Hand-over note after the visit to a packaging operator

They want a six-axis collaborative robot arm on a pedestal head, with a vacuum gripper. It lifts cartons and loads machines beside people, without a fence. They run the arms themselves, three shifts a day, and pay for every repair. Volume: 1,000 a year.

**Work**
- 30 kg at the tool face, out to 1300 mm from the shoulder axis with the tool pointing down. The gripper, about 2 kg, comes on top.
- When the tool tilts, the load's centre stays within 100 mm of the tool face.
- Every joint reaches 100°/s. Base and tool turn at least 300° either way.
- It returns to a taught point within 0.2 mm.
- It senses pushes of up to 150 N at the tool.

**Safety**
- ISO 10218-1. The arm must hold its load when power fails, and no single fault may keep it driving.
- People must see its state from any side.

**Site**
- Halls up to 40 °C, with dust and hose spray: IP65 for the arm.
- Their cabinets give 48 V, 500 W lasting and 750 W at the peak, and an RS-485 bus.

**Fits**
- Their pedestals have four 60 mm square corner posts at 230 mm centres. The top 80 mm is ours. Pedestal head and mounting stay within 360 mm square.
- Tool face ISO 9409-1-80-6-M8, with a female 8-pin M8 socket giving 24 V.
- The gripper has a clamp rim 108 mm across and an 8 mm pin hole 40 mm off its axis.
- Complete with pedestal head and gripper, it stays under 95 kg, for their workshop hoist.

**Repairs**
- Their own fitters change any joint on site within two hours, with hand tools. They want few kinds of spare joint.

**Design reasoning**

**1. Turn the payload into joint torques**

30 kg weighs 294 N. The payload alone asks:

- shoulder: 294 N × 1.30 m = 383 Nm
- elbow: 294 N × 0.663 m = 195 Nm
- first wrist joint, tool tilted: the load's centre lies √(159² + 254²) = 300 mm away, so 88 Nm

With the arm's own weight and the gripper I estimate 651 Nm at the shoulder and 307 Nm at the elbow, still to be tested.

**2. Lay the forearm beside the upper arm**

The links are 637 and 503.7 mm, and the wrist adds 159.3 mm: 1300 mm in all. With both tubes in one plane, folding ends when they meet. I set their centrelines 203 mm apart, which leaves 203 − 80 − 55 = 68 mm between tubes. The wrist still meets the upper arm at about 160° of elbow bend, so the controller stops it at 145° either way. There the wrist lies 503.7 × (sin 35° − sin 20°) = 117 mm farther from the upper arm, over the 100 mm that I leave for a hand. When the wrist turns toward the upper arm, the controller keeps the same 100 mm. It also keeps gripper and carton off the arm, which they can reach sooner.

**3. Use three joint sizes with one layout**

One size everywhere would give a single spare, but it must be the shoulder's. Its bought insides weigh 9.4 kg against 1.6 kg for a wrist joint. Three of them at the wrist add 24 kg and about 280 Nm at the shoulder. Six separate designs fill the spares shelf. Three sizes settle it:

| Joints | Lasting / peak | Motor × 101 × 78% | Brake × 101 |
|---|---|---|---|
| Base, shoulder | 484 / 738 Nm | 6.2 Nm → 488 Nm | 10 Nm → 1010 Nm |
| Elbow | 281 / 433 Nm | 3.6 Nm → 284 Nm | 5 Nm → 505 Nm |
| Three wrists | 64 / 107 Nm | 0.85 Nm → 67 Nm | 1.5 Nm → 151 Nm |

The motors give 1.7 times their lasting torque at the peak, so the gears set the peak limit. Larger gears and motors in shoulder and elbow would hold 30 kg at full stretch without end, but the shoulder joint is already 200 mm across. Until the buyer answers, both are drawn for peak torque there.

**4. Take the play out and keep the centre open**

A planetary gear with one arc minute of play moves the tool 1300 × 0.00029 = 0.38 mm, over the 0.2 mm allowed. I choose strain wave gears, bought as units with a crossed roller bearing that carries the tilting load. The wave generator floats 0.3 mm on an Oldham coupling, so it centres itself in the teeth.

The rotor shaft is hollow. A cable tube turns with the output inside it, keeps the wires off the spinning shaft and carries the output encoder's ring. A second ring sits on the shaft. Both lie under one board, so neither encoder needs a cable. Shims set their air gaps to 0.5 mm.

**5. Stop safely**

Each joint has a spring-applied brake that closes when power fails. The gripper's pump stops too and drops its carton: it needs a battery that lasts until the carton is off. A drive processor reads the motor encoder and a monitor reads the output encoder. Each owns one of the brake's two switches and one way to remove the torque.

**6. Live within 48 V and 750 W**

750 W / 48 V is 15.6 A, hence a 16 A fuse and two AWG16 wires a pole as far as the elbow. Beyond it, as far as the last wrist joint, two AWG20 wires a pole behind 10 A carry 48 × 10 = 480 W, and the controller must keep wrists and tool within it.

Power and bus run from board to board through the hollow joints. Grommets, or at the tool a cable tie, grip the fine-stranded wires on both sides of a joint, so the free length twists a full turn either way.

In the three larger joints the board's bridges lose about 12 W. Gap pads pass this into an aluminium bell, and so into the housing.

**7. Make seams that a fitter can open**

A bolted flange outside a 200 mm joint needs a wider rim that catches sleeves. Instead, a spigot enters a socket, one pin clocks it, and radial screws under a rubber band clamp the socket's wall onto it. The large seam has 24 M5 screws at 7 Nm, about 7 kN each. Friction holds 24 × 7000 × 0.15 × 0.0915 = 2300 Nm of twist and 2/π of that, 1470 Nm, of bending, against the brake's 1010 Nm. Closing the play, at least 0.02 mm, uses some of that, so both diameters are held to H7 and h7. What is left at the largest play, 0.11 mm, is still to be worked out. An O-ring in the spigot's end face keeps water out.

**8. Keep the structure light**

- **Arms:** drawn 6061 tube with a 3 mm wall, welded to turned end rings. A cast arm with the large housing's 5 mm wall weighs 6.6 kg a metre against 4.0. At brake torque the 160 mm upper tube sees 1010 Nm / 57,000 mm³ = 18 MPa, and the 110 mm forearm 505 Nm / 26,300 mm³ = 19 MPa. Beside the welds, 6061-T6 yields at only about 115 MPa; their fatigue life has yet to be calculated.
- **Housings and elbow bend:** A356-T6 castings. In the housings the cap's bosses overhang the gallery round the motor, so a steel core could not come out. A sand core can.
- **Foot:** 245 mm across, on four M10 bolts. At 45 Nm each clamps with 22 kN, and 1010 Nm of tipping adds at most 1010 / 0.22 = 4.6 kN to one.
- **State light:** an opal ring all round the foot, lit through twelve windows.

**9. Feel the load at the tool**

Motor current would report gear friction along with the push. A bought sensor for 1400 N and 110 Nm sits between tool housing and flange. The flange has 0.3 mm of air around it and touches the housing only through an O-ring. Two dowels on each side of the sensor must carry the wrist brake's 151 Nm. The inner two stand 33.3 mm apart, so each takes 151 / 0.0333 = 4.5 kN, or 230 MPa in shear. Soft ISO 2338 pins can yield at that, so hardened ones must replace them, sized for the larger brake that the wrists need.

**Making, at 1,000 arms a year**

- Housings, bend, foot: gravity die casting, then machining. The moulds serve 6,000 housings a year.
- Flanges, shields, board carriers, tool end: turned 6061, then milled or drilled.
- Rotor shafts: turned 42CrMo4, with the seal land hardened and seats ground.
- End rings: spigots finished after welding, because the weld pulls them.
- Caps and light ring: injection moulded. Bands: pressed rubber.
- Covers, brackets, slide rings: laser cut.
- Bought: gears, motors, brakes, bearings, seals, encoder rings, force sensor, connectors, gripper.

**Assembly**

1. Bond the stator into its housing, press in the shaft seal and screw in the gear unit.
2. Build shaft, rotor, end shield, brake and board carrier as a cartridge. Lower it on two guide rods, because the magnets pull sideways.
3. Fit the wave generator from the other end, then bearing, seal and output flange with its cable tube.
4. Add the output encoder ring and drive board.
5. Join the base joint to the foot on the bench, wire it from below, close the foot and bolt it to the plate.
6. Add the joints and tubes outward, connecting each stretch of harness on the way.
7. Fit cover plates, caps and gripper.

For service, a cap and its cover plate come off to reach the board. The encoder rings lie under the board, and the brake under them and the board's carrier. A whole joint comes out after its bands, radial screws and plugs. In the wrists one plug's housing must first come off its wires, because it can't pass the 8 mm bore of the cable tube.

**Check against the brief**

- 30 kg at 1300 mm: lifted on peak torque, 651 of 738 Nm by estimate, before wrist and gripper grow; to be tested. As a lasting load it is missed beyond about 900 mm, and closer in when the forearm lies nearly level, with 307 Nm against the elbow's 281 Nm. There the arm passes through or parks on its brakes. Question to the buyer: is that enough, or must both joints grow?
- Tilted tool: missed as a lasting load, 88 Nm of payload against 64 Nm. For short moves, gripper and wrist use up most of what the payload leaves of the 107 Nm peak; to be tested. With this gripper the peak misses too: its cups end 211 mm below the tool face, so the centre of a carton 105 mm high lies 263 mm away, not within 100 mm. That is √(159² + 417²) = 446 mm from the first wrist joint, so 131 Nm at 30 kg, which also leaves only 20 of the brake's 151 Nm for gripper and wrist. The wrist joints need larger gears, motors and brakes, sized for that carton, whose weight shoulder and elbow must bear.
- 100°/s: met as top speed, 120°/s in the slowest joints. Missed when raising 30 kg at full stretch: 651 Nm × 1.75 rad/s = 1140 W, against the 750 W peak. A large joint gives its lasting torque up to 55°/s. Question to the buyer: slower lifts, or more power?
- Base and tool turn: met, 360° either way.
- 0.2 mm return: to be tested.
- 150 N sensing: within the sensor's range; its resolution, and the force that the O-ring leads past it, are to be tested.
- Holding without power: missed at the gripper. Brakes exceed the estimated loads in shoulder (1010 against 651 Nm) and elbow (505 against 307 Nm), but aren't shown to in the wrists, where they must grow; to be tested.
- ISO 10218-1 and single faults: both channels need a fault analysis, then tests.
- Beside people without a fence: not shown. The speeds that keep a loaded arm under the contact limits of ISO/TS 15066 must be worked out, then measured.
- State visible all round: the ring is unbroken; its brightness in a lit hall is to be tested.
- IP65 and three shifts at 40 °C: to be tested, once the life of gears, bearings and twisted wires is worked out for that duty.
- 48 V and RS-485: met, both are wired to every joint's board. 500 and 750 W: the controller must plan moves inside that power; to be tested.
- Tool face, socket and the gripper's fit: met, with six M8 on 80 mm, a female 8-pin M8 socket at 24 V, a 108 mm rim and an 8 mm pin 40 mm off the axis. Its two 54 mm cups miss 30 kg: at 60 kPa they pull 2 × 2290 × 0.06 = 275 N. The grip must reach twice the 294 N, and four times, 1176 N, with the tool tilted, where only friction of about 0.5 holds the carton. That takes nine such cups, which pull 9 × 2290 × 0.06 = 1237 N. Still to be worked out are a wider holder, the room that it and the carton need beside the arm, and a pump that keeps 60 kPa on leaky card.
- Pedestal: the posts line up and the plate is 325 mm square, within 360 mm. How the head is fastened to the posts below it is still open. Loose, it topples: each post needs a bolted joint for at least twice the 1010 / 0.325 = 3.1 kN that the shoulder's brake pulls, because an upright arm also pushes sideways.
- Under 95 kg: met as drawn, open for the changed arm. The pieces add up to 82.5 kg by rough densities, so the first arm must be weighed. The larger wrist joints, added cups, battery and any larger shoulder or elbow must together add less than 12.5 kg. If wrist and gripper gain over 6.8 kg, the shoulder must grow: at 9.81 × 1.3 = 12.8 Nm a kilogram, they use up the 738 − 651 = 87 Nm it has left.
- Few spares: met, three joint sizes. Two-hour change: to be tested. The many radial screws are the price of a smooth seam.

**Open points**

Not yet in the model that follows:

- holding up release: gripper battery, cups, post joints, wrist size, hardened sensor dowels
- waiting for the buyer: full stretch at 30 kg

design.py (build123d, millimetres) builds the pieces and their assembly, and ends with product, the parts list, where each made piece names the folder of its shop programs. Its other words: bodies: what moves as one, the first standing still; joins: how the copies of a body hold; joints: a tree, each at 0 in the pose drawn; couples: gears, screws, belts and cables; order: each copy with the way it comes from, and how far; show: about six seconds of the product at work; stands: false if it is held, hung or bolted down; mounted: what a wall, door or bench holds; yearly: how many are made in a year; spec: the ratings, loads, sizes and flows of such a product; drives: what moves each axis; tools: tool points with their payload; harnesses: wires and cables with their ends, holds and runs, cut to length; tolerances: datums, sizes and fits that matter, by piece. Part 1 of 4:

FILE: design.py
"""Six-axis collaborative arm, 30 kg at 1300 mm, on its base plate, with a vacuum gripper."""

import math
from collections import defaultdict
from types import SimpleNamespace as Sizes

from build123d import *


# ---------------------------------------------------------------- axes and pose
SHOULDER_HEIGHT = 236.3
SHOULDER_OFFSET = 245
UPPER_ARM = 637
FOREARM = 503.7
WRIST_OFFSET = 201
WRIST_PITCH = 159.3
TOOL_LENGTH = 154.3
ELBOW_OFFSET = SHOULDER_OFFSET + WRIST_PITCH - WRIST_OFFSET
FOOT_TURN = -23.5
LEAN = 7.5  # upper arm, from the vertical
RISE = 30  # forearm, from the level
TOOL_TURN = 20
RATIO = 101  # flexspline held, toothed ring as the output

# ---------------------------------------------------------------- common sizes
STOCK = 2  # left on cast faces that are machined
LEAD_IN = 0.5
EDGE_BREAK = 0.4  # on cut edges that a hand meets
SLIP = 0.04  # play of a pilot or a bonded seat, on the diameter
CLOSE = 0.02  # play of the ground pilots in a gear unit or a fixture, on the diameter
PRESS = 0.02  # interference, on the diameter
SEAM_GAP, SLIDE_RING = 1.5, 1
SEAM_PLAY = 0.02  # least play of a spigot in its H7 socket, on the diameter
SEAM_CORD, CORD_GROOVE, CORD_DEPTH = 1.5, 2, 1.2  # the O-ring in a spigot's end face is squeezed 20%, and fills 74% of its groove
SOCKET_FLOOR, SOCKET_RELIEF, CORE_STOCK = 4, 5.5, 1.5  # width of a socket's floor; depth and stock of the machined bore behind it
BAND_STRETCH = 0.8  # a band is moulded this much under its seat's radius
SINK = 0.3  # countersunk heads lie this far under the band
DOWEL, DOWEL_LENGTH = 4, 10
BOARD = 1.6
SHEET = 2
GROMMET_HOLE, GROMMET_SLOT = 8, 5.5
RIM_SLOPE, CROWN_SLOPE = 21, 7
GASKET, GASKET_SET = 3, 2  # closed-cell foam, squeezed by a third
CAP_WALL, CAP_LIP, CAP_SKIRT, CAP_BEAD, CAP_DRAFT = 2.5, 2, 2.5, 2.6, 1.5
CAP_FLOOR, CAP_WASHER, CAP_SHOULDER = 2.8, 1.5, 4  # a cap screw's shoulder stops on its pillar, with the rubber washer squeezed 20%
WELL_ROUND = 0.8  # between the floor and the wall of a screw well, clear of the washer
BOSS_DEPTH = 13  # cast bosses under the rim carry the cap's pillars
MOTOR_SIDE, BRAKE_SIDE = 120, 240  # where the leads come up, from the side mouth
SHIELD, SHIELD_PILOT, SHIELD_LIP, SHIELD_PLAY, SPRING_ROOM = 6, 2.5, 0.5, 0.09, 2
CLAMP, CLAMP_NIP = 1.5, 0.15  # the fixed bearing stands proud of its seat by the nip, so a ring 0.12 under its width is still clamped
FLANGE_PLATE, FLANGE_RECESS, GEAR_PILOT = 16, 3, 2
BEARING_WIDTH, CABLE_TUBE_WALL, THROAT_PLAY = 7, 2, 0.2
RING_SEAT, RING_LIP, RING_HUB, RING_SCREW_Z, SET_SCREW = 7, 1, 5, -9.3, 5  # encoder rings, from their tracks down
SHIM = 0.5  # one for each encoder ring, picked from 0 to 1 in steps of 0.05 to set its air gap
CARRIER_LIP, CARRIER_PILOT, BAY_CORNER = 2, 2.5, 6.5
BOARD_PAD, BOARD_PIN, BOARD_PIN_LENGTH, BOARD_PIN_PLAY, BOARD_FIXING = 7, 2.5, 10, 0.03, 7  # pads, dowels, and the depth of dowels and M3 threads
HEAT_PLATE, HEAT_EYE, LEAD_ROOM, BRAKE_GATE = 7, 30, 3, (14, 19)
BRIDGE_ROW, BRIDGE_PITCH, GAP_PAD, PAD_SET = 38, 28, (16, 14, 1), 0.8  # the half bridges stand in a row, each over its pad and between two screws
COUPLING = Sizes(sleeve=2.5, rim=7, thick=2, key=4, engage=1.5, travel=0.3, collar=1, end_play=0.2)  # the wave generator's Oldham coupling
COIL_ROOM, ROTOR_COLLAR = 2, 3  # air under a winding; the shaft's collar, which lies in a recess of the rotor
FLAT = 0.8  # depth of the driving flats on a rotor shaft

# ISO metric screws: pitch, tap drill, clearance hole, head, key. All but the caps' are set with threadlocker, which also seals the holes that go through
METRIC = {m: Sizes(pitch=p, core=c, clear=h, head=k, key=a) for m, p, c, h, k, a in [
    (3, 0.5, 2.5, 3.4, 5.5, 2.5), (4, 0.7, 3.3, 4.5, 7, 3), (5, 0.8, 4.2, 5.5, 8.5, 4),
    (6, 1, 5, 6.6, 10, 5), (8, 1.25, 6.8, 9, 13, 6), (10, 1.5, 8.5, 11, 16, 8)]}
SUNK_HEAD = 2.24  # ISO 10642: head over thread diameter
SHOULDER_SCREW = {3: Sizes(shoulder=4, head=7, height=2.5, key=2), 4: Sizes(shoulder=5, head=9, height=3, key=2.5)}
# Self-tapping steel inserts, type 302. Their holes take drills long enough to reach the bulkhead beside the gear's seat
INSERT = {3: Sizes(d=5, pitch=0.5, hole=4.6, length=6), 5: Sizes(d=8, pitch=1, hole=7.5, length=10), 6: Sizes(d=9, pitch=1, hole=8.5, length=12)}
INSERT_SINK = 0.2


def around(count, first=0):
    return [first + 360 * k / count for k in range(count)]


def polar(r, angle, *z):
    return (r * math.cos(math.radians(angle)), r * math.sin(math.radians(angle)), *z)


# ---------------------------------------------------------------- seams
# A spigot sits in a socket, clocked by a pin in an open slot and held by radial screws under a rubber band.
# The screws, class 10.9, are tightened crosswise to 7 Nm (M5) or 3.3 Nm (M4): they press the socket's wall on the spigot, and friction carries the load
# Its O-ring is stretched 1.4 to 2.1% into a groove in the end face: it stays there in any position, and touches nothing but the socket's floor
def seam_sizes(**given):
    k = Sizes(**given)
    k.spigot = k.bore - SEAM_PLAY / 2
    k.step = k.bore - SOCKET_FLOOR
    k.cored = k.step - CORE_STOCK
    k.groove = k.step + (SOCKET_FLOOR - CORD_GROOVE) / 2
    k.inner = k.seat - max(k.screw, DOWEL_LENGTH + 3) - 0.5
    k.angles = around(k.count, 180 / k.count)
    k.slot = (k.depth + DOWEL) / 2 + 0.5
    return k


LARGE_SEAM = seam_sizes(name="Large", r=100, neck=98.5, seat=97.5, bore=91.5, depth=15, count=24, m=5, screw=16, o_ring=174)
MEDIUM_SEAM = seam_sizes(name="Medium", r=83, neck=81.8, seat=80.5, bore=75, depth=14, count=20, m=5, screw=16, o_ring=142)
BEND_SEAM = seam_sizes(name="Forearm", r=77, neck=76, seat=74.5, bore=69, depth=14, count=16, m=5, screw=16, o_ring=130)
SMALL_SEAM = seam_sizes(name="Small", r=58, neck=57, seat=56, bore=51.5, depth=11, count=18, m=4, screw=12, o_ring=95)


# ---------------------------------------------------------------- joints
def in_row(x, y):
    """A place on a drive board, along and across its row of bridges."""
    return polar(math.hypot(x, y), MOTOR_SIDE - math.degrees(math.atan2(x, y)))


# A joint's frame: z along its axis toward the cap, x out of the side mouth. Round sizes are radii.
def joint_sizes(**given):
    s = Sizes(**given)
    s.r = s.seam.r
    s.inside = s.r - s.wall
    s.spigot_end = s.face - SEAM_GAP - s.seam.depth
    s.out = s.face + s.gear_sunk  # the gear's output face
    s.floor = s.out + s.gear_length  # the bulkhead's two sides
    s.deck = s.floor + s.bulkhead
    s.well_floor = s.deck - s.coil_well  # the winding's end dips into a well in the bulkhead
    s.stator_z = s.well_floor + COIL_ROOM
    s.stack = (s.stator_z + s.winding, s.stator_z + s.stator_length - s.winding)
    s.rotor_seat = s.stack[0] + ROTOR_COLLAR
    s.barrel_top = s.stator_z + s.stator_length + 4
    s.brake_z = s.barrel_top + SHIELD
    s.rear_bearing = s.brake_z - SHIELD_LIP - BEARING_WIDTH
    s.front_bearing = s.out - BEARING_WIDTH
    s.brake_top = s.brake_z + s.brake_length
    s.spring_z = s.front_bearing - SPRING_ROOM
    s.board_z = s.brake_top + 13
    s.track_z = s.board_z - 1.4  # 0.5 under the encoder chips
    s.shaft_top = s.track_z - RING_SEAT - SHIM
    s.plate_z = s.board_z + BOARD + s.standoff
    s.boss, s.boss_tops = s.m + 1, [seat - length for seat, length in zip(s.cap_seats, s.pillars)]
    s.tube_z = s.out - FLANGE_PLATE
    s.tube_length = s.track_z - RING_LIP - s.tube_z
    s.shield_screws = s.stator + s.m + 1.5
    s.shield = s.shield_screws + s.m - 0.5
    s.shield_screw = round(s.board_z - s.barrel_top)  # through the board's carrier and the end shield
    s.screw_seat = s.board_z - 1.5 * s.m - 1
    s.carrier, s.carrier_r, s.carrier_bore = "heat plate" if s.cooled else "board carrier", s.shield + CARRIER_LIP, s.shield_screws - s.m - 1
    s.pad_height = PAD_SET if s.cooled else LEAD_ROOM
    s.board_posts, s.board_screws = [polar(s.pad_circle, a) for a in s.pad_angles], []
    if s.cooled:  # between the bridges, and beside the motor's, the bus's and the brake's plugs
        for side in (1, -1):
            s.board_screws += [in_row(side * BRIDGE_PITCH / 2, BRIDGE_ROW), polar(s.shield_screws + 1, MOTOR_SIDE + side * 26), (s.bus_plug[0] - 11, side * 32)]
        s.board_screws.append(polar(s.pad_circle, BRAKE_SIDE - 25))
    s.board_pins = [polar(s.pin_circle, a) for a in (0, 192)]
    s.brake_screws = s.brake - s.m - 1
    s.way = s.inside - 6  # where wires pass the board
    s.eye = s.way - 2
    s.gear_angles, s.ring_angles, s.brake_angles = around(12, s.ribs[0] - 15), around(16), around(3, 30)
    return s


def nonius(chip, pairs, pole):
    """An encoder ring as its chip asks: the master track's pole pairs and pole width set every radius."""
    master = pairs * pole / math.pi
    return Sizes(chip=chip, pairs=pairs, pole=pole, reader=master - 1.8, inner=round(master - 5.6), outer=round(master + 2))


def ball_bearing(name, bore, outside, width, race, ball):
    return Sizes(name=name, inner=bore / 2, outer=outside / 2, width=width, race=race, ball=ball)


def shaft_sizes(**given):
    h = Sizes(**given)
    h.journal, h.outer = h.bearing.inner, h.bearing.outer
    h.clamp, h.clamp_screws = h.outer + 7.5, [polar(h.outer + 4, a) for a in around(3, 90)]
    h.tube_end, h.tube_bore = h.tube_bearing.inner, h.tube - CABLE_TUBE_WALL
    h.tube_journal = h.tube_end - SLIP / 8
    h.hub_seat = h.cam + h.hub_press / 2  # s6, in the H7 bore of the coupling's hub
    return h


MOTOR_TRACK = nonius("iC-MU", 64, 1.28)
BIG_SHAFT = shaft_sizes(bearing=ball_bearing("6807", 35, 47, BEARING_WIDTH, 19.6, 1.6), tube_bearing=ball_bearing("6704", 20, 27, 4, 11.3, 0.8), snap=Sizes(groove=16.85, width=1.5, depth=2.3),
                        bore=12, cam=18.5, seal=20, seal_seat=26, seal_width=7, collar=24, rotor=22, shoulder=19.3, brake=16.5, tube=11, tube_press=0.04, shims=((25, 33), (20, 28)), track=nonius("iC-MU150", 32, 1.5),
                        hub_press=0.05, set_torque=0.3, spring=Sizes(waves=4, strip=0.5, force=90))
SLIM_SHAFT = shaft_sizes(bearing=ball_bearing("6804", 20, 32, BEARING_WIDTH, 11.9, 1.6), tube_bearing=ball_bearing("6700", 10, 15, 4, 5.9, 0.6), snap=Sizes(groove=9.6, width=1.2, depth=1.75),
                         bore=6.5, cam=11, seal=12.5, seal_seat=16, seal_width=4, collar=15, rotor=13, shoulder=11.5, brake=9.5, tube=6, tube_press=0.03, shims=((13, 19), (10, 16)), track=nonius("iC-MU", 32, 1.28),
                         hub_press=0.04, set_torque=0.2, spring=Sizes(waves=3, strip=0.4, force=50))

PAIRED_RIBS = [a + side for a in around(3, 60) for side in (-15, 15)]  # clear of the bosses above them and of the three wire ways

# Each gear comes as a unit with its crossed roller bearing, centred and tested by its maker; its wave generator floats 0.3 on an Oldham coupling and centres itself in the teeth.
# Gears are hat-type strain wave units of sizes 40, 32 and 20; rated and peak are their limits for mean and repeated torque, which the motors reach at 78% efficiency.
# The motors give 0.25, 0.2 and 0.14 Nm an ampere, so that 48 V turns them at 2020, 2525 and 3535 rpm. The brakes hold 1010, 505 and 151 Nm at the joint.
# The wave generators thrust both ways with up to 370, 270 and 110 N. The rear bearing takes that, clamped by both rings; the front one floats on a wave spring.
LARGE = joint_sizes(
    name="Large", seam=LARGE_SEAM, shaft=BIG_SHAFT, wall=5, face=-115, mouth=SHOULDER_OFFSET - 115 - SEAM_GAP, blend=8, rim=65.5, top=110, crown=17,
    window=(60, 104, 20), bulkhead=12, coil_well=0, ribs=PAIRED_RIBS, m=4, standoff=20, pad_circle=48, pad_angles=(65, 175, 280), pin_circle=34,
    post=86, posts=around(6, 30), cap_seats=(105.5, 95.5, 85.5, 85.5, 95.5, 105.5), pillars=(20, 35, 55, 55, 35, 20),
    gear_size=40, gear=85, gear_sunk=8, gear_length=53, gear_screws=79, gear_m=6, gear_screw=45, brim=4, race=70.5, race_width=30,
    pitch=50.8, ring=67.5, ring_width=17, ring_screws=61, ring_screw=45, seal=80, seal_seat=90, seal_width=7,
    stator=65, stator_length=43, winding=7, air_gap=42, brake=56, brake_length=26, brake_screw=35,
    rated=484, peak=738, speed=120, motor=6.2, amps=25, holds=10, cooled=True,
    bus_plug=(58, 17), bus_bay=26, plug_way=17, lead_plug=65, lead_bay=30, notch=32, notch_depth=12, lead="AWG16", lead_pitch=3.1, phases=((1, 4), (2, 5), (3, 6)), thermistor=(12.5, 18),
    grams=Sizes(flexspline=390, ring=770, cam=685, slider=12, hub=56, outer=1520, inner=1620, stator=2050, rotor=800, magnet=1380, disc=165))
MEDIUM = joint_sizes(
    name="Medium", seam=MEDIUM_SEAM, shaft=BIG_SHAFT, wall=4.5, face=-97, mouth=103, blend=5.5, rim=53.5, top=98, crown=14,
    window=(50, 84, 14), bulkhead=10, coil_well=6, ribs=PAIRED_RIBS, m=4, standoff=18, pad_circle=48, pad_angles=(65, 175, 280), pin_circle=34,
    post=71, posts=around(6, 30), cap_seats=(93.5, 84.5, 78.5, 78.5, 84.5, 93.5), pillars=(20, 35, 55, 55, 35, 20),
    gear_size=32, gear=71, gear_sunk=8, gear_length=44, gear_screws=66, gear_m=5, gear_screw=40, brim=3.6, race=58, race_width=24,
    pitch=40.6, ring=55, ring_width=14, ring_screws=50, ring_screw=40, seal=65, seal_seat=75, seal_width=7,
    stator=52, stator_length=40, winding=6, air_gap=36, brake=45, brake_length=21, brake_screw=30,
    rated=281, peak=433, speed=150, motor=3.6, amps=18, holds=5, cooled=True,
    bus_plug=(46, 17), bus_bay=26, plug_way=17, lead_plug=55, lead_bay=30, notch=32, notch_depth=11, lead="AWG16", lead_pitch=3.1, phases=((1, 4), (2, 5), (3, 6)), thermistor=(12.5, 17),
    grams=Sizes(flexspline=250, ring=430, cam=295, slider=12, hub=49, outer=900, inner=895, stator=1235, rotor=535, magnet=660, disc=90))
SMALL = joint_sizes(
    name="Small", seam=SMALL_SEAM, shaft=SLIM_SHAFT, wall=4, face=-82, mouth=WRIST_PITCH - 82 - SEAM_GAP, blend=6.5, rim=39, top=67.5, crown=8,
    window=(36, 64, 4), bulkhead=6.5, coil_well=2.5, ribs=around(3, 85), m=3, standoff=12, pad_circle=37, pad_angles=around(3, 60), pin_circle=37,
    post=47.5, posts=around(3, 60), cap_seats=(61, 52, 61), pillars=(15, 35, 15),
    gear_size=20, gear=45, gear_sunk=5, gear_length=33.5, gear_screws=42, gear_m=3, gear_screw=30, brim=3, race=37, race_width=20,
    pitch=25.4, ring=35, ring_width=9.5, ring_screws=31, ring_screw=30, seal=42.5, seal_seat=50, seal_width=6,
    stator=32, stator_length=29, winding=4.5, air_gap=21, brake=32, brake_length=16, brake_screw=25,
    rated=64, peak=107, speed=210, motor=0.85, amps=6, holds=1.5, cooled=False,
    bus_plug=(32, 15), bus_bay=18, plug_way=13, lead_plug=33, lead_bay=28, notch=19, notch_depth=10, lead="AWG20", lead_pitch=2.5, phases=((1,), (2,), (3,)), thermistor=(6.5, 10),
    grams=Sizes(flexspline=90, ring=120, cam=58, slider=8, hub=24, outer=260, inner=255, stator=360, rotor=130, magnet=230, disc=30))

# ---------------------------------------------------------------- foot and plate
PLATE, PLATE_THICK, PLATE_CORNER, PLATE_EDGE, PLATE_SCREWS = 325, 20, 8, 1.5, 230
PEDESTAL, POST, POST_WALL, POST_WEB, RAIL = 80, 60, 4, 16, (8, 55)  # only the pedestal's head is built
PANEL, PANEL_PITCH, PANEL_Z = 120, 60, 44
FOOT_R, FOOT_SKIRT, FOOT_NECK, FOOT_BLEND, FOOT_INSIDE = 122.5, 30, 92, 40, 94
FOOT_TOP = SHOULDER_HEIGHT + LARGE.face - SEAM_GAP
LIGHT_RING = 3.5
FOOT_SHOULDER = FOOT_TOP - LARGE_SEAM.depth - LIGHT_RING
FOOT_LEDGE, LEDGE_R, LEDGE_THICK, LEDGE_SCREWS, LEDGE_ANGLES = 99.5, 76, 9, 82, around(4, 45)
FOOT_BOLTS, FOOT_BOLT_ANGLES, BOLT_SEAT, BOLT_WELL = 110, around(4, 45), 17, 19
BOLT_WASHER = Sizes(bore=10.5, d=18, thick=1.6)  # ISO 7092; at 45 Nm it bears with 140 MPa on A356-T6
POCKET_ROOT, POCKET_FLARE = 9.6, 45
FOOT_PINS, FOOT_PIN, PIN_DEPTH, PIN_SLOT = (10, 170), 8, 11, 2  # off the diameter, so the foot seats one way only; the second in a slot
NOTCH, NOTCH_Z, NOTCH_MOUTH = 20, 10.5, 17
FOOT_COVER = Sizes(r=99.5, z=23, screws=96.5, angles=around(6), jacks=96, jack_angles=around(3, 30))
LAMP_ANGLES, LAMP_WINDOW = around(12), Sizes(at=102.5, d=34, height=2)
INLET_Z, INLET_FACE, INLET_SPOT, INLET_THREAD = 52, 109, 32, 20  # M20 x 1.5 for the M23 socket
BASE_BOARD_R, BASE_PLUGS = 87, ((0, 48), (45, 0))

# ---------------------------------------------------------------- tubes and elbow
BEND_X = ELBOW_OFFSET + MEDIUM.face - SEAM_GAP
BEND_Z, BEND_WALL = 116, 4.5
UPPER_TUBE = Sizes(name="Upper", low=LARGE_SEAM, high=MEDIUM_SEAM, length=UPPER_ARM - LARGE.mouth - MEDIUM.mouth, r=80, flares=(38, 14), plug=(10.2, 14.4))
FOREARM_TUBE = Sizes(name="Forearm", low=BEND_SEAM, high=SMALL_SEAM, length=FOREARM - BEND_Z - SMALL.mouth, r=55, flares=(32, 12), plug=(7.5, 10.5))
TUBE_WALL, RING_NECK, RING_PILOT, WELD_PLAY = 3, 10, 6, 0.3
WELD_STOCK = 1.5  # left on an end ring's spigot and faces until the link is welded
BRACKET_WIDTH, BRACKET_PLAY, STRAP_WIDTH, STRAP_SCREWS = 30, 0.8, 20, 65

# ---------------------------------------------------------------- tool end: z = 0 is the flange face, +z toward the wrist
TOOL_TOP = TOOL_LENGTH + SMALL.face - SEAM_GAP
TOOL_R, TOOL_STEP = 57, 9
ISO_FACE = Sizes(r=50, recess=25, recess_depth=6, screws=40, angles=around(6, 30), pin=8)  # ISO 9409-1-80-6-M8
PILOT_POSITION, PIN_POSITION = 0.03, 0.02  # zones of that face's turned centring diameter, and of the pin hole that is reamed from it
TOOL_FLANGE, O_RING_Z = 18, 14
SENSOR = Sizes(r=38, height=12, hub=23, m=5, inner=18, outer=32, depths=(10, 8), inner_angles=around(8, 22.5), outer_angles=around(6, 30), lead=(-27, 0))
# Two dowels on each side of the sensor place it one way only, and bear the brake's 151 Nm without help from friction
# The first stands in a hole, the second in a slot that points at the first; the pilots have room for what that leaves.
SENSOR_PILOT_PLAY = 0.3
SENSOR_PIN = Sizes(d=5, length=10, play=0.02, slot=1, inner=[polar(SENSOR.inner, a) for a in (90, 225)], outer=[polar(SENSOR.outer, a) for a in (0, 120)])
TOOL_WEB = (TOOL_FLANGE + SENSOR.height, TOOL_FLANGE + SENSOR.height + 5)
TOOL_POSTS, TOOL_POST_ANGLES, TOOL_STANDOFF, TOOL_BOARD_R = 42, around(3, 60), 8, 46.5
TOOL_BOARD_Z = TOOL_WEB[1] + TOOL_STANDOFF
TOOL_PINS = ["AI2", "AI3", "DI1", "DI0", "+24V", "DO1", "DO0", "GND"]
SENSOR_PINS = ["+5V", "GND", "SCK", "MISO", "MOSI", "CS"]
PORT_Z, PORT_FACE, PORT_FLAT, PLUG_TURN = 46, 53.5, 16, 72
M8 = Sizes(back=-7, nut=2.5, floor=4, mouth=10)  # socket and plug to IEC 61076-2-104, from the port's face
TOOL_TIE = (0, 15)

# ---------------------------------------------------------------- gripper: z = 0 is the flange face
ADAPTER, ADAPTER_SEAT = 16, 7
COLLAR_R, COLLAR_TOP, COLLAR_LUG = 60, -5, 64
VEE = Sizes(r=54, root=3, tip=2)  # the rim on the adapter and its like on the gripper, which the collar wedges together
PUMP = Sizes(x=150, y=102, height=118, facet=9, corner=8, top=-21, turn=49)
PUMP_BOTTOM = PUMP.top - PUMP.height
CUPS, CUP_R, CUP_HEIGHT = [(-24, 22), (18, -16)], 27, 18
CUP_Z = PUMP_BOTTOM - 72
CARTON, CARTON_TURN, CARTON_SHIFT, CARTON_FLAP = (220, 180, 105), 18, (25, -10), 12


# ================================================================ sketches and features
def section(points):
    """A half section in the XZ plane from (r, z) or (r, z, corner radius)."""
    with BuildSketch(Plane.XZ) as sketch:
        Polygon(*[p[:2] for p in points], align=None)
        for r, z, radius in (p for p in points if len(p) == 3):
            fillet(sketch.vertices().sort_by_distance((r, z, 0))[0], radius)
    return sketch.sketch


def turn(points, mode=Mode.ADD):
    revolve(section(points), Axis.Z, mode=mode)


def ring(inner, outer, low, high, mode=Mode.ADD):
    turn([(inner, low), (outer, low), (outer, high), (inner, high)], mode)


def circles(places, d, plane):
    with BuildSketch(plane) as sketch:
        with Locations(*places):
            Circle(d / 2)
    return sketch.sketch


def on_circle(r, angles):
    return [polar(r, a) for a in angles]


def holes(places, d, start, end):
    extrude(circles(places, d, Plane.XY.offset(start)), end - start, mode=Mode.SUBTRACT)


def tap_room(m):
    """How far the tap drill goes past the thread."""
    return 3 * METRIC[m].pitch


def blind_threads(places, m, start, end):
    holes(places, m, start, end)
    holes(places, METRIC[m].core, start, end + math.copysign(tap_room(m), end - start))


def inward(r, angle, z):
    """A place on a round face, with its z pointing out of that face."""
    return Rot(0, 0, angle) * Pos(r, 0, z) * Rot(0, 90, 0)


def bore_at(places, profile):
    with BuildPart() as tool:
        turn(profile)
    add([place * tool.part for place in places], mode=Mode.SUBTRACT)


def plain_hole(d, depth):
    return [(0, 1), (d / 2, 1), (d / 2, -depth), (0, -depth)]


def seam_places(k, r, angles, at):
    """A seam's frame lies on the socket's end face, with z out of the socket."""
    return [at * inward(r, a, -k.depth / 2) for a in angles]


def countersink(k):
    return SUNK_HEAD * k.m + 2 * SINK


def socket_holes(k, at):
    mouth, clear, wall = countersink(k) / 2, METRIC[k.m].clear / 2, k.seat - k.bore + 1
    bore_at(seam_places(k, k.seat, k.angles, at), [(0, 0.1), (mouth + 0.1, 0.1), (clear, clear - mouth), (clear, -wall), (0, -wall)])
    with BuildSketch(Plane(at)) as slot:
        with Locations((k.seat + 0.5, 0)):
            Rectangle(wall + 0.5, DOWEL, align=(Align.MAX, Align.CENTER))
    extrude(slot.sketch, -k.slot, mode=Mode.SUBTRACT)


def core_socket(k, at):
    wide, narrow = k.bore - STOCK - 1, k.cored - 0.5
    with BuildPart(mode=Mode.PRIVATE) as core:
        turn([(0, -k.depth), (narrow, -k.depth), (wide, wide - narrow - k.depth, 3), (wide, STOCK + 3), (0, STOCK + 3)])
    add(at * core.part)


def machine_socket(k, at):
    bore_at([at], [(0, -k.depth - SOCKET_RELIEF), (k.step, -k.depth - SOCKET_RELIEF), (k.step, -k.depth), (k.bore, -k.depth), (k.bore, -LEAD_IN), (k.bore + LEAD_IN, 0),
                   (k.seat, 0), (k.seat, -k.depth), (k.r + 2, -k.depth), (k.r + 2, STOCK + 1), (0, STOCK + 1)])
    socket_holes(k, at)


def o_ring_groove(k, end):
    ring(k.groove, k.groove + CORD_GROOVE, end, end + CORD_DEPTH, Mode.SUBTRACT)


def spigot_holes(k, at, through):
    depth, core = k.spigot - k.inner + 1, METRIC[k.m].core / 2
    blind = [(0, 1), (k.m / 2, 1), (k.m / 2, -depth), (core, -depth), (core, -depth - tap_room(k.m)), (0, -depth - tap_room(k.m))]
    bore_at(seam_places(k, k.spigot, k.angles, at), plain_hole(k.m, depth) if through else blind)
    depth = DOWEL_LENGTH + 1
    bore_at(seam_places(k, k.seat, [0], at), [*plain_hole(DOWEL - PRESS, depth)[:3], (0, -depth - 0.28 * DOWEL)])


def rim_plane(s, lift=0):
    """The slanted face that the cap lies on."""
    return Plane(Pos(0, 0, s.rim) * Rot(0, -RIM_SLOPE, 0)).offset(lift)


# ================================================================ housings
def housing_skin(s):
    with BuildPart() as skin:
        extrude(circles([(0, 0)], 2 * s.r, Plane.XY.rotated((0, 0, 180)).offset(s.face - STOCK)), s.r * 3)
        extrude(circles([(0, 0)], 2 * s.seam.neck, Plane(Rot(0, 90, 0))), s.mouth + STOCK)
        fillet([e for e in skin.edges() if e.geom_type not in (GeomType.LINE, GeomType.CIRCLE)], s.blend)
        split(bisect_by=rim_plane(s, STOCK), keep=Keep.BOTTOM)
    return skin.part


def cap_boss(s):
    """On the wall at +x, with its finished top at z = 0; it slopes back into the wall below."""
    tip, foot = s.post - s.boss, -BOSS_DEPTH - (s.r - s.post + s.boss)
    with BuildPart() as boss:
        with BuildSketch(Plane.XY.offset(STOCK)) as plan:
            with Locations((s.r, 0)):
                Rectangle(4 * s.wall, 2 * s.boss + 8)
            Circle(s.inside + 0.2, mode=Mode.SUBTRACT)
            with Locations(((s.post + s.r) / 2, 0)):
                SlotCenterToCenter(s.r - s.post, 2 * s.boss)
            fillet([v for v in plan.vertices() if abs(abs(v.Y) - s.boss) < 0.01 and v.X > s.post + 1], 2.5)
        extrude(amount=foot - STOCK)
        extrude(section([(tip - 1, 1 - BOSS_DEPTH), (s.r, foot), (tip - 1, foot)]), 20, both=True, mode=Mode.SUBTRACT)
    return boss.part


def boss_places(s):
    return [Rot(0, 0, angle) * Pos(0, 0, top) for angle, top in zip(s.posts, s.boss_tops)]


def housing_room(s):
    """What the sand core fills."""
    k, past, hole, barrel, rib_top = s.seam, STOCK + 3, s.shaft.seal - STOCK, s.stator + s.wall, s.barrel_top + STOCK
    boss = cap_boss(s)
    well = [(s.air_gap - s.coil_well, s.deck), (s.air_gap, s.well_floor, 2.5)] if s.coil_well else []
    with BuildPart() as room:
        # gear chamber, shaft hole, well for the winding, motor barrel and the gallery round it
        turn([(0, s.face - past), (s.gear - STOCK, s.face - past), (s.gear - STOCK, s.floor - STOCK, 3), (hole, s.floor - STOCK), (hole, s.deck),
              *well, (s.stator - STOCK, s.well_floor, 2.5), (s.stator - STOCK, rib_top), (barrel, rib_top), (barrel, s.deck, 3), (s.inside, s.deck, 3),
              (s.inside, s.top + 20), (0, s.top + 20)])
        # ribs from the barrel to the wall
        with BuildSketch(Plane.XY.offset(s.deck - 1)):
            with Locations(*[Rot(0, 0, angle) * Pos(s.stator + 20, 0) for angle in s.ribs]):
                Rectangle(40, 3 * s.m)
        extrude(amount=rib_top - s.deck + 1, mode=Mode.SUBTRACT)
        flanks = [f for f in room.faces().filter_by(GeomType.PLANE) if abs(f.normal_at().Z) < 0.1]
        roots = [e for f in flanks for e in f.edges() if e.bounding_box().min.Z < s.deck + 4]
        fillet(roots, 2.5)
        with Locations(*boss_places(s)):
            add(boss, mode=Mode.SUBTRACT)
        # notch for the motor leads
        with BuildSketch(Plane(inward(s.stator - 6, MOTOR_SIDE, s.barrel_top - s.notch_depth + 11))):
            RectangleRounded(22, s.notch, 3)
        extrude(amount=s.wall + 10)
        # cable window behind the side mouth
        width, height, middle = s.window
        with BuildSketch(Plane.YZ.offset(s.inside - 10)):
            with Locations((0, middle)):
                SlotOverall(height, width, rotation=90)
        extrude(amount=s.wall + 12)
        with BuildPart() as mouth:
            extrude(circles([(0, 0)], 2 * k.cored, Plane(Rot(0, 90, 0))), s.mouth)
            Cylinder(s.r, 3 * s.r, rotation=(0, 0, 180), mode=Mode.SUBTRACT)
            fillet([e for e in mouth.edges() if e.geom_type not in (GeomType.LINE, GeomType.CIRCLE)], 2.5)
        core_socket(k, mouth_frame(s))
    return room.part


def mouth_frame(s):
    return Pos(s.mouth, 0, 0) * Rot(0, 90, 0)


def spot_face(s):
    return 2 * s.boss + 2


def housing(s):
    with BuildPart() as part:
        add(housing_skin(s))
        add(housing_room(s), mode=Mode.SUBTRACT)
        split(bisect_by=rim_plane(s), keep=Keep.BOTTOM)
        # gear side: end face, output seal seat, bearing seat, bulkhead, shaft seal seat, and the throat that guides the shaft before the magnets reach the stator
        seal_floor, lip, throat = s.face + s.seal_width + 0.5, s.floor + s.shaft.seal_width, s.shaft.seal + THROAT_PLAY
        turn([(0, s.face - 5), (s.r + 1, s.face - 5), (s.r + 1, s.face), (s.seal_seat + LEAD_IN, s.face), (s.seal_seat, s.face + LEAD_IN), (s.seal_seat, seal_floor),
              (s.gear + LEAD_IN, seal_floor), (s.gear, seal_floor + LEAD_IN), (s.gear, s.floor), (s.shaft.seal_seat + LEAD_IN, s.floor), (s.shaft.seal_seat, s.floor + LEAD_IN),
              (s.shaft.seal_seat, lip), (throat, lip), (throat, s.deck - 1), (throat + 2, s.deck + 1), (0, s.deck + 1)], Mode.SUBTRACT)
        # motor side: stator seat, tops of barrel and ribs
        turn([(0, s.stack[0]), (s.stator, s.stack[0]), (s.stator, s.barrel_top - LEAD_IN), (s.stator + LEAD_IN, s.barrel_top), (s.carrier_r + 0.5, s.barrel_top),
              (s.carrier_r + 0.5, s.barrel_top + 5), (0, s.barrel_top + 5)], Mode.SUBTRACT)
        holes(on_circle(s.gear_screws, s.gear_angles), INSERT[s.gear_m].hole, s.floor, s.deck + 1)
        blind_threads(on_circle(s.shield_screws, s.ribs), s.m, s.barrel_top, s.barrel_top - 2 * s.m - 1)
        # spot faces and threads for the cap's pillars
        for at, top in zip(on_circle(s.post, s.posts), s.boss_tops):
            holes([at], spot_face(s), top, top + STOCK + 1)
            blind_threads([at], s.m, top, top - 2 * s.m - 1)
        machine_socket(s.seam, mouth_frame(s))
    return part.part


# ================================================================ caps
def cap_wells(s, grow, lift, corner):
    """The screw wells, open toward the edge."""
    with BuildPart() as wells:
        for angle, seat in zip(s.posts, s.cap_seats):
            with BuildSketch(Plane(Rot(0, 0, angle) * Pos(s.post + 10, 0, seat + lift))):
                SlotCenterToCenter(20, SHOULDER_SCREW[s.m].head + 2 + 2 * grow)
            extrude(amount=25, taper=-3)
        fillet([e for well in wells.solids() for e in well.faces().sort_by(Axis.Z)[0].edges()], corner)
    return wells.part


def dome(s, wall):
    """A drafted drum with a sloping top and a round edge."""
    low, r = s.rim - (s.r + 10) * math.tan(math.radians(RIM_SLOPE)), s.r + 0.4 - wall
    with BuildPart() as body:
        turn([(0, low), (r, low), (r - 2 * s.r * math.tan(math.radians(CAP_DRAFT)), low + 2 * s.r), (0, low + 2 * s.r)])
        split(bisect_by=Plane(Pos(0, 0, s.top - wall) * Rot(0, -CROWN_SLOPE, 0)), keep=Keep.BOTTOM)
        fillet(body.faces().sort_by(Axis.Z)[-1].edges(), s.crown - wall)
    return body.part


def rim_outline(s, lift, *radii):
    """Where upright cylinders meet the slanted rim."""
    with BuildSketch(rim_plane(s, lift)) as sketch:
        with Locations((lift * math.tan(math.radians(RIM_SLOPE)), 0)):
            for r, mode in zip(radii, (Mode.ADD, Mode.SUBTRACT)):
                Ellipse(r / math.cos(math.radians(RIM_SLOPE)), r, mode=mode)
    return sketch.sketch


def cap_skin(s):
    with BuildPart() as skin:
        loft([rim_outline(s, -CAP_SKIRT, s.r + CAP_BEAD), rim_outline(s, GASKET_SET + CAP_LIP, s.r + CAP_BEAD - 0.1),
              rim_outline(s, GASKET_SET + CAP_LIP + 3, s.r - 3)], ruled=True)
        fillet(skin.edges().filter_by(lambda e: e.is_closed).sort_by(Axis.Z)[1], CAP_BEAD)
        add(dome(s, 0))
        split(bisect_by=rim_plane(s, -CAP_SKIRT), keep=Keep.TOP)
        add(cap_wells(s, 0, CAP_FLOOR, WELL_ROUND), mode=Mode.SUBTRACT)
    return skin.part


def cap_room(s):
    with BuildPart() as room:
        add(dome(s, CAP_WALL))
        add(cap_wells(s, CAP_WALL - 0.5, 0, CAP_FLOOR), mode=Mode.SUBTRACT)
        fillet(room.edges(Select.NEW), CAP_WALL / 2)  # where the wells meet the wall inside
        skirt = s.r + (1.1 if s is LARGE else 0.5)  # it hides the gasket and centres the cap before the screws go in
        loft([rim_outline(s, -CAP_SKIRT - 1, skirt + 0.2), rim_outline(s, GASKET_SET, skirt)])
    return room.part


def cap_relief(s):
    """Where the skirt clears the blend to the side mouth."""
    with BuildPart() as relief:
        extrude(circles([(0, 0)], 2 * (s.seam.neck + 0.7 * s.blend), Plane(Rot(0, 90, 0)).offset(0.8 * s.r)), 0.3 * s.r)
        split(bisect_by=rim_plane(s, -CAP_SKIRT - 1), keep=Keep.TOP)
    return relief.part


def cap_hole(s):
    return SHOULDER_SCREW[s.m].shoulder + 0.5


def cap(s):
    with BuildPart() as part:
        add(cap_skin(s))
        add(cap_room(s), mode=Mode.SUBTRACT)
        add(cap_relief(s), mode=Mode.SUBTRACT)
        holes(on_circle(s.post, s.posts), cap_hole(s), s.plate_z, s.top + 10)
    return part.part


def gasket_radii(s):
    return s.r + 0.3, s.inside + 0.3


def cap_gasket(s):
    """Its self-adhesive face holds it in the cap."""
    with BuildPart() as part:
        with BuildSketch():
            for r, mode in zip(gasket_radii(s), (Mode.ADD, Mode.SUBTRACT)):
                Ellipse(r / math.cos(math.radians(RIM_SLOPE)), r, mode=mode)
        extrude(amount=GASKET)
    return part.part


def band(k):
    with BuildPart() as part:
        turn([(k.seat - BAND_STRETCH, -k.depth), (k.r, -k.depth, 0.8), (k.r, SLIDE_RING, 0.8), (k.seat - BAND_STRETCH, SLIDE_RING)])
    return part.part


def seam_o_ring(k):
    """Drawn stretched, as it hugs the inner wall of its groove."""
    with BuildPart() as part:
        Torus(k.groove + SEAM_CORD / 2 - 0.03, SEAM_CORD / 2)
    return part.part


def slide_ring(s):
    with BuildPart() as part:
        ring(s.seam.bore + 0.2, s.seam.seat - BAND_STRETCH - 0.2, 0, SLIDE_RING)
    return part.part


# ================================================================ tubes and elbow bend
def tube_top(t):
    return Pos(0, 0, t.length) * Rot(180, 0, 0)


def bracket_screws(t):
    return on_circle(t.low.inner + 3, (90, 270))


def tube_ends(t):
    """The rings at the root and at the tip; each lies in its seam's frame."""
    return (Sizes(name=f"{t.name} root ring", seam=t.low, r=t.r, land=7, flare=t.flares[0], threads=bracket_screws(t)),
            Sizes(name=f"{t.name} tip ring", seam=t.high, r=t.r, land=4, flare=t.flares[1], threads=[]))


def tube_span(t):
    return t.flares[0] + RING_NECK, t.length - t.flares[1] - RING_NECK


def tube(t):
    """Drawn tube, TIG welded to its rings; the seams are dressed flush, and both spigots are then milled in line and to length, drilled and anodised."""
    with BuildPart() as part:
        ring(t.r - TUBE_WALL, t.r, *tube_span(t))
    return part.part


def end_ring_profiles(e):
    """An end ring's spigot side, its tube side and its bore, each from an end inward."""
    k, c, seam, pilot = e.seam, 1, e.flare + RING_NECK, e.r - TUBE_WALL - WELD_PLAY / 2
    top, bore = seam + RING_PILOT, e.r - 2 * TUBE_WALL
    spigot_side = [(k.spigot - LEAD_IN, -k.depth), (k.spigot, LEAD_IN - k.depth), (k.spigot, SEAM_GAP), (k.r - EDGE_BREAK, SEAM_GAP), (k.r, SEAM_GAP + EDGE_BREAK)]
    tube_side = [(pilot - c, top), (pilot, top - c), (pilot, seam), (e.r, seam), (e.r, e.flare, 15), (k.r, e.land, 6)]
    return spigot_side, tube_side, [(bore, top), (bore, e.flare), (k.inner, e.land), (k.inner, -k.depth)]


def end_ring(e):
    spigot_side, tube_side, inside = end_ring_profiles(e)
    with BuildPart() as part:
        turn(spigot_side + tube_side[::-1] + inside)
        o_ring_groove(e.seam, -e.seam.depth)
        spigot_holes(e.seam, Pos(), True)
        if e.threads:
            blind_threads(e.threads, 3, -e.seam.depth, 7 - e.seam.depth)
    return part.part


def plug_bracket(t):
    """A bridge across the tube's end that holds the inline plug"""
    with BuildPart() as part:
        with BuildSketch():
            SlotOverall(2 * (t.low.step - BRACKET_PLAY), BRACKET_WIDTH, rotation=90)
            RectangleRounded(*t.plug, 1, mode=Mode.SUBTRACT)
            with Locations(*[(x, y + math.copysign(3, y)) for x, y in bracket_screws(t)]):  # open slots for its screws
                SlotCenterToCenter(6, METRIC[3].clear, rotation=90, mode=Mode.SUBTRACT)
        extrude(amount=SHEET)
    return part.part


STRAP_HOLES = on_circle(STRAP_SCREWS, (90, 270))


def make_wire_strap():
    """Across the elbow's output flange, it grips the wires on the side that turns"""
    with BuildPart() as part:
        with BuildSketch():
            SlotOverall(2 * (MEDIUM_SEAM.step - BRACKET_PLAY), STRAP_WIDTH, rotation=90)
            Rectangle(STRAP_WIDTH, GROMMET_SLOT, align=(Align.MIN, Align.CENTER), mode=Mode.SUBTRACT)
        extrude(amount=SHEET)
        holes([(0, 0)], GROMMET_HOLE, 0, SHEET)
        holes(STRAP_HOLES, METRIC[3].clear, 0, SHEET)
    return part.part


BEND_SOCKETS = ((MEDIUM_SEAM, Pos(BEND_X, 0, 0) * Rot(0, 90, 0)), (BEND_SEAM, Pos(0, 0, BEND_Z)))


def bend_body(wall):
    """A quarter turn from the elbow joint (+x) to the forearm tube (+z)."""
    a, b = BEND_X - MEDIUM_SEAM.depth + 1, BEND_Z - BEND_SEAM.depth + 1
    planes, radii = [], []
    for angle in range(0, 91, 10):
        c, s = polar(1, angle)
        planes.append(Plane((a - a * s, 0, b - b * c), x_dir=(s, 0, c), z_dir=(-c, 0, s)))
        radii.append(MEDIUM_SEAM.neck * c * c + BEND_SEAM.neck * s * s - wall)
    with BuildPart() as body:
        loft([circles([(0, 0)], 2 * r, plane) for r, plane in zip(radii, planes)])
    return body.part


def bend_skin():
    body = bend_body(0)
    with BuildPart() as skin:
        add(body)
        for face, (k, _) in zip(body.faces().filter_by(GeomType.PLANE).sort_by(Axis.Z), BEND_SOCKETS):
            extrude(face, k.depth - 1 + STOCK)
    return skin.part


def bend_room():
    with BuildPart() as room:
        add(bend_body(BEND_WALL))
        for k, at in BEND_SOCKETS:  # a collar behind each socket
            bore_at([at], [(0, 0), (k.r + 5, 0), (k.r + 5, -k.depth - 23), (k.cored - 1, -k.depth - 2), (0, -k.depth - 2)])
        for k, at in BEND_SOCKETS:
            extrude(circles([(0, 0)], 2 * k.cored, Plane(at)), -k.depth - 4)
            core_socket(k, at)
    return room.part


def make_elbow_bend():
    with BuildPart() as part:
        add(bend_skin())
        add(bend_room(), mode=Mode.SUBTRACT)
        for k, at in BEND_SOCKETS:
            machine_socket(k, at)
    return part.part


# ================================================================ foot and plate
PLATE_HOLES = [(x * PLATE_SCREWS / 2, y * PLATE_SCREWS / 2) for x, y in ((1, 1), (-1, 1), (-1, -1), (1, -1))]


def make_base_plate():
    with BuildPart() as part:
        with BuildSketch():
            RectangleRounded(PLATE, PLATE, PLATE_CORNER)
        extrude(amount=PLATE_THICK)
        chamfer(part.edges().group_by(Axis.Z)[-1], PLATE_EDGE)
        chamfer(part.edges().group_by(Axis.Z)[0], EDGE_BREAK)
        with Locations(*[(x, y, PLATE_THICK) for x, y in PLATE_HOLES]):
            CounterSinkHole(METRIC[8].clear / 2, SUNK_HEAD * 4 + SINK, counter_sink_angle=90)
        holes(on_circle(FOOT_BOLTS, FOOT_BOLT_ANGLES), 10, 0, PLATE_THICK)
        holes(on_circle(FOOT_BOLTS, FOOT_PINS), FOOT_PIN - PRESS, 0, PLATE_THICK)
    return part.part


def post_screws():
    return [inward(POST / 2, side, PANEL_Z) for side in (0, 90)]


POST_CELL = (POST - POST_WEB) / 2 - POST_WALL
POST_CELLS = [(x * (POST_WEB + POST_CELL) / 2, y * (POST_WEB + POST_CELL) / 2) for x in (1, -1) for y in (1, -1)]


def make_pedestal_post():
    with BuildPart() as part:
        with BuildSketch():
            Rectangle(POST, POST)
            with Locations(*POST_CELLS):  # the hollows of an extruded profile
                Rectangle(POST_CELL, POST_CELL, mode=Mode.SUBTRACT)
        extrude(amount=PEDESTAL)
        blind_threads([(0, 0)], 8, PEDESTAL, PEDESTAL - 18)
        bore_at(post_screws(), plain_hole(8, 12))
        bore_at(post_screws(), plain_hole(METRIC[8].core, 12 + tap_room(8)))
    return part.part


RAIL_HOLES = [(x * (PLATE_SCREWS / 2 - PANEL_PITCH), PANEL_Z) for x in (1, -1)]
PANEL_HOLES = [(x * PANEL_PITCH / 2, PANEL_Z) for x in (1, -1)]


def make_pedestal_rail():
    thick, height = RAIL
    with BuildPart() as part:
        with Locations((0, PEDESTAL)):
            Box(PLATE_SCREWS - POST, height, thick, align=(Align.CENTER, Align.MAX, Align.MAX))
        holes(RAIL_HOLES, 8, -thick, 0)
    return part.part


def make_pedestal_panel():
    with BuildPart() as part:
        with BuildSketch():
            RectangleRounded(PANEL, PEDESTAL, 1, align=(Align.CENTER, Align.MIN))
        extrude(amount=SHEET)
        holes(PANEL_HOLES, METRIC[8].clear, 0, SHEET)
    return part.part


def foot_outside():
    k = LARGE_SEAM
    return [(FOOT_R - LEAD_IN, 0), (FOOT_R, LEAD_IN), (FOOT_R, FOOT_SKIRT), (k.r, FOOT_NECK, FOOT_BLEND),
            (k.r, FOOT_SHOULDER - EDGE_BREAK), (k.r - EDGE_BREAK, FOOT_SHOULDER), (k.seat, FOOT_SHOULDER), (k.seat, FOOT_TOP)]


def foot_socket():
    k = LARGE_SEAM
    return [(k.bore + LEAD_IN, FOOT_TOP), (k.bore, FOOT_TOP - LEAD_IN), (k.bore, FOOT_TOP - k.depth), (k.step, FOOT_TOP - k.depth), (k.step, FOOT_LEDGE), (LEDGE_R, FOOT_LEDGE)]


def foot_hollow():
    under = FOOT_LEDGE - LEDGE_THICK
    return [(LEDGE_R, under), (FOOT_INSIDE - 3, under, 8), (FOOT_INSIDE, 0)]


def foot_recess():
    c = FOOT_COVER
    return [(c.r + LEAD_IN, 0), (c.r, LEAD_IN), (c.r, c.z)]


def bolt_pocket(angle):
    """A vee with a round root, open to the outside."""
    tip = FOOT_BOLTS - POCKET_ROOT / math.sin(math.radians(POCKET_FLARE))
    x, y = polar(50, POCKET_FLARE)
    with BuildSketch(Plane(Pos(0, 0, FOOT_SKIRT) * Rot(0, 0, angle))) as sketch:
        Polygon((tip, 0), (tip + x, -y), (tip + x, y), align=None)
        fillet(sketch.vertices().sort_by(Axis.X)[0], POCKET_ROOT)
    return sketch.sketch


INLET = inward(INLET_FACE, 90, INLET_Z)
COVER_SCREWS = on_circle(FOOT_COVER.screws, FOOT_COVER.angles)


def make_foot():
    with BuildPart() as part:
        turn(foot_outside() + foot_socket() + foot_hollow())
        turn([(0, 0), *foot_recess(), (0, FOOT_COVER.z)], Mode.SUBTRACT)
        blind_threads(COVER_SCREWS, 3, FOOT_COVER.z, FOOT_COVER.z + 7)
        for angle in FOOT_BOLT_ANGLES:
            extrude(bolt_pocket(angle), FOOT_TOP, mode=Mode.SUBTRACT)
        holes(on_circle(FOOT_BOLTS, FOOT_BOLT_ANGLES), BOLT_WELL, BOLT_SEAT, FOOT_SKIRT)
        holes(on_circle(FOOT_BOLTS, FOOT_BOLT_ANGLES), METRIC[10].clear, 0, BOLT_SEAT)
        hole, slot = on_circle(FOOT_BOLTS, FOOT_PINS)
        for grow, depth, taper in ((0, PIN_DEPTH, 0), (2 * LEAD_IN, LEAD_IN, 45)):  # pin hole and slot, and their lead-ins
            with BuildSketch():
                with Locations(hole):
                    Circle((FOOT_PIN + grow) / 2)
                with Locations(slot):
                    SlotCenterToCenter(PIN_SLOT, FOOT_PIN + grow)
            extrude(amount=depth, taper=taper, mode=Mode.SUBTRACT)
        with BuildSketch(Plane.XZ.offset(FOOT_INSIDE - 10)):  # keyhole notch in the skirt
            Rectangle(NOTCH_MOUTH, 2 * NOTCH_Z)
            with Locations((0, NOTCH_Z)):
                Circle(NOTCH / 2)
        extrude(amount=FOOT_R, mode=Mode.SUBTRACT)
        bore_at([INLET], [(0, 15), (INLET_SPOT / 2, 15), (INLET_SPOT / 2, 0), (INLET_THREAD / 2, 0), (INLET_THREAD / 2, -20), (0, -20)])
        holes(on_circle(LEDGE_SCREWS, LEDGE_ANGLES), 3, FOOT_LEDGE - LEDGE_THICK - 1, FOOT_LEDGE)
        holes(on_circle(LAMP_WINDOW.at, LAMP_ANGLES), LAMP_WINDOW.d, FOOT_SHOULDER, FOOT_SHOULDER + LAMP_WINDOW.height)
        socket_holes(LARGE_SEAM, Pos(0, 0, FOOT_TOP))
    return part.part

def foot_cover_blank():
    with BuildPart() as part:
        ring(0, FOOT_COVER.r - 0.3, 0, SHEET)
        with BuildSketch():
            with PolarLocations(FOOT_COVER.screws + 3, len(FOOT_COVER.angles)):
                SlotCenterToCenter(6, METRIC[3].clear)
        extrude(amount=SHEET, mode=Mode.SUBTRACT)
    return part.part


def make_foot_cover():
    """Bedded in flange sealant, it shuts the foot above the notch. Three of its screws, run into the jacking threads, lift it off"""
    with BuildPart() as part:
        add(foot_cover_blank())
        holes(on_circle(FOOT_COVER.jacks, FOOT_COVER.jack_angles), 3, 0, SHEET)
    return part.part


def make_light_ring():
    """Opal, so that it spreads the light of twelve windows all round; bedded in clear silicone, which also fills them."""
    with BuildPart() as part:
        turn([(LARGE_SEAM.seat + 0.35, 0), (LARGE_SEAM.r + 0.05, 0), (LARGE_SEAM.r - 0.05, LIGHT_RING), (LARGE_SEAM.seat + 0.3, LIGHT_RING)])
    return part.part


def make_base_board():
    with BuildPart() as part:
        ring(GROMMET_HOLE / 2, BASE_BOARD_R, 0, BOARD)
        holes(on_circle(LEDGE_SCREWS, LEDGE_ANGLES), 3.2, 0, BOARD)
        with BuildSketch():  # keyhole: the base joint's plug passes it
            Rectangle(20, GROMMET_SLOT, align=(Align.MAX, Align.CENTER))
            with Locations((-22, 0)):
                Circle(10)
        extrude(amount=BOARD, mode=Mode.SUBTRACT)
    return part.part


# ================================================================ inside a joint, made
def flange_profiles(s):
    """The output flange's outside, its gear side and its dished side, each from an end inward."""
    k, h, c = s.seam, s.shaft, LEAD_IN
    top, dish, recess = s.out + FLANGE_RECESS, s.ring_screws + s.gear_m + 1, s.ring + (SLIP - CLOSE) / 2
    outside = [(s.seal - c, top), (s.seal, top - 3 * c), (s.seal, s.face - 0.6), (k.spigot, s.face - 0.6),
               (k.spigot, s.spigot_end + c), (k.spigot - c, s.spigot_end)]
    gear_side = [(recess + c, top), (recess, top - c), (recess, s.out), (h.outer + c, s.out), (h.outer, s.out - c), (h.outer, s.spring_z),
                 (h.tube_end + 0.3, s.spring_z), (h.tube_end, s.spring_z - 0.3)]
    dished = [(dish, s.spigot_end), (dish, s.tube_z), (h.tube_end, s.tube_z)]
    return outside, gear_side, dished


def output_seam(s):
    return Pos(0, 0, s.face - SEAM_GAP)


def output_flange(s):
    outside, gear_side, dished = flange_profiles(s)
    with BuildPart() as part:
        turn(outside + dished + gear_side[::-1])
        holes(on_circle(s.ring_screws, s.ring_angles), METRIC[s.gear_m].clear, s.out - FLANGE_PLATE, s.out)
        o_ring_groove(s.seam, s.spigot_end)
        spigot_holes(s.seam, output_seam(s), False)
        if s is MEDIUM:
            blind_threads(STRAP_HOLES, 3, s.spigot_end, s.spigot_end + 7)
    return part.part


def shaft_profiles(s):
    """The rotor shaft's steps, from the gear end and from the brake end up to the collar."""
    h, c = s.shaft, 0.4
    front = [(h.journal + PRESS / 4, s.front_bearing), (h.hub_seat, s.out), (h.seal, s.out + s.ring_width + 3), (h.collar, s.stack[0])]
    rear = [(h.brake - SLIP / 4, s.shaft_top), (h.journal + PRESS / 4, snap_groove(s)[1] + 2), (h.shoulder, s.rear_bearing), (h.rotor + PRESS, s.stack[1]), (h.collar, s.rotor_seat)]
    profiles = []
    for steps, way in ((front, 1), (rear, -1)):
        points = []
        for (r, z), (_, end) in zip(steps, steps[1:]):
            shoulder = [] if points and r - points[-1][0] < 1.2 else [(r - c, z)]
            points += [*shoulder, (r, z + way * c), (r, end)]
        profiles.append(points + [steps[-1]])
    return profiles


def shaft_flats(s):
    """Height over the axis, start and end of the flats that drive the wave generator, and the brake disc and encoder ring."""
    return [(s.shaft.cam - FLAT, s.out, s.out + s.ring_width + 2), (s.shaft.brake - FLAT, s.brake_top - 11, s.shaft_top)]


def snap_groove(s):
    """It starts under the bearing; the snap ring is picked by thickness to leave no end play."""
    low = s.rear_bearing + BEARING_WIDTH
    return low - 0.2, low + s.shaft.snap.width


def tube_bearing_seat(s):
    b = s.shaft.tube_bearing
    r, floor = b.outer - PRESS / 4, s.shaft_top - b.width
    return [(r + 0.3, s.shaft_top), (r, s.shaft_top - 0.3), (r, floor), (s.shaft.bore, floor)]


def rotor_shaft(s):
    front, rear = shaft_profiles(s)
    with BuildPart() as part:
        turn([(s.shaft.bore, s.front_bearing), *front, *rear[::-1], *tube_bearing_seat(s)])
        ring(s.shaft.snap.groove, s.shaft.shoulder, *snap_groove(s), Mode.SUBTRACT)
        for height, start, end in shaft_flats(s):
            with Locations((height, 0, start)):
                Box(5, 30, end - start, align=(Align.MIN, Align.CENTER, Align.MIN), mode=Mode.SUBTRACT)
    return part.part


def shield_profiles(s):
    """The end shield's motor side, its brake side and its bearing seat."""
    h, c, pilot, rim = s.shaft, LEAD_IN, s.stator - SHIELD_PLAY / 2, s.shield - SLIP / 2
    low, nose, lip = s.barrel_top - SHIELD_PILOT, h.outer + 2 - SLIP / 2, s.brake_z - SHIELD_LIP
    motor_side = [(pilot - c, low), (pilot, low + c), (pilot, s.barrel_top), (rim, s.barrel_top)]
    brake_side = [(nose - c, s.brake_z + 1.5), (nose, s.brake_z + 1), (nose, s.brake_z), (rim, s.brake_z)]
    recess = s.rear_bearing + CLAMP_NIP
    seat = [(h.clamp + 0.5, low), (h.clamp + 0.5, recess), (h.outer + c, recess), (h.outer, recess + c), (h.outer, lip), (h.outer - 2.5, lip), (h.outer - 2.5, s.brake_z + 1.5)]
    return motor_side, brake_side, seat


def end_shield(s):
    motor_side, brake_side, seat = shield_profiles(s)
    with BuildPart() as part:
        turn(motor_side + brake_side[::-1] + seat[::-1])
        with BuildSketch(Plane.XY.offset(s.barrel_top)):  # open slots for the screws that clamp it under the board's carrier
            with Locations(*[Rot(0, 0, angle) * Pos(s.shield_screws + s.m, 0) for angle in s.ribs]):
                SlotCenterToCenter(2 * s.m, METRIC[s.m].clear)
        extrude(amount=SHIELD, mode=Mode.SUBTRACT)
        holes(on_circle(s.brake_screws, s.brake_angles), s.m, s.barrel_top - SHIELD_PILOT, s.brake_z)
        holes(s.shaft.clamp_screws, 3, s.rear_bearing, s.brake_z)
    return part.part


def bearing_clamp(h):
    """Holds the fixed bearing's outer ring against the end shield's lip."""
    with BuildPart() as part:
        ring(h.outer - 2, h.clamp, 0, CLAMP)
        holes(h.clamp_screws, METRIC[3].clear, 0, CLAMP)
    return part.part


def cable_tube_ends(s):
    """Outside and inside of the end that is pressed into the flange, and of the journal for the bearing and the encoder ring."""
    h, c, ends = s.shaft, 0.3, []
    for r, end, shoulder, way in ((h.tube_end + h.tube_press / 2, 0, s.spring_z + SHIM - s.tube_z, 1), (h.tube_journal, s.tube_length, s.tube_length - 12, -1)):
        ends.append(([(r - c, end), (r, end + way * c), (r, shoulder), (h.tube, shoulder)], [(h.tube_bore + c, end), (h.tube_bore, end + 3 * way * c)]))
    return ends


def cable_tube(s):
    """Turns with the output: it shields the wires from the rotor shaft and carries the output encoder's ring, next to a ball bearing in that shaft."""
    (seat, low_mouth), (journal, high_mouth) = cable_tube_ends(s)
    with BuildPart() as part:
        turn(seat + journal[::-1] + high_mouth + low_mouth[::-1])
    return part.part


def carrier_inside(s):
    """From the lip that centres it on the end shield's rim, up round the brake."""
    low, under = s.brake_z - CARRIER_PILOT, s.board_z - HEAT_PLATE
    top = [(s.carrier_bore, under), (HEAT_EYE, under), (HEAT_EYE, s.board_z)] if s.cooled else [(s.carrier_bore, s.board_z)]
    return [(s.shield + LEAD_IN, low), (s.shield, low + LEAD_IN), (s.shield, s.brake_z), (s.carrier_bore, s.brake_z), *top]


def carrier_bays(s):
    """Side, inner end and width of the bays under the plugs."""
    return [(0, s.bus_plug[0] - 8, 52), (MOTOR_SIDE, s.lead_plug - 7, 32), (BRAKE_SIDE, s.lead_plug - 7, 20)]
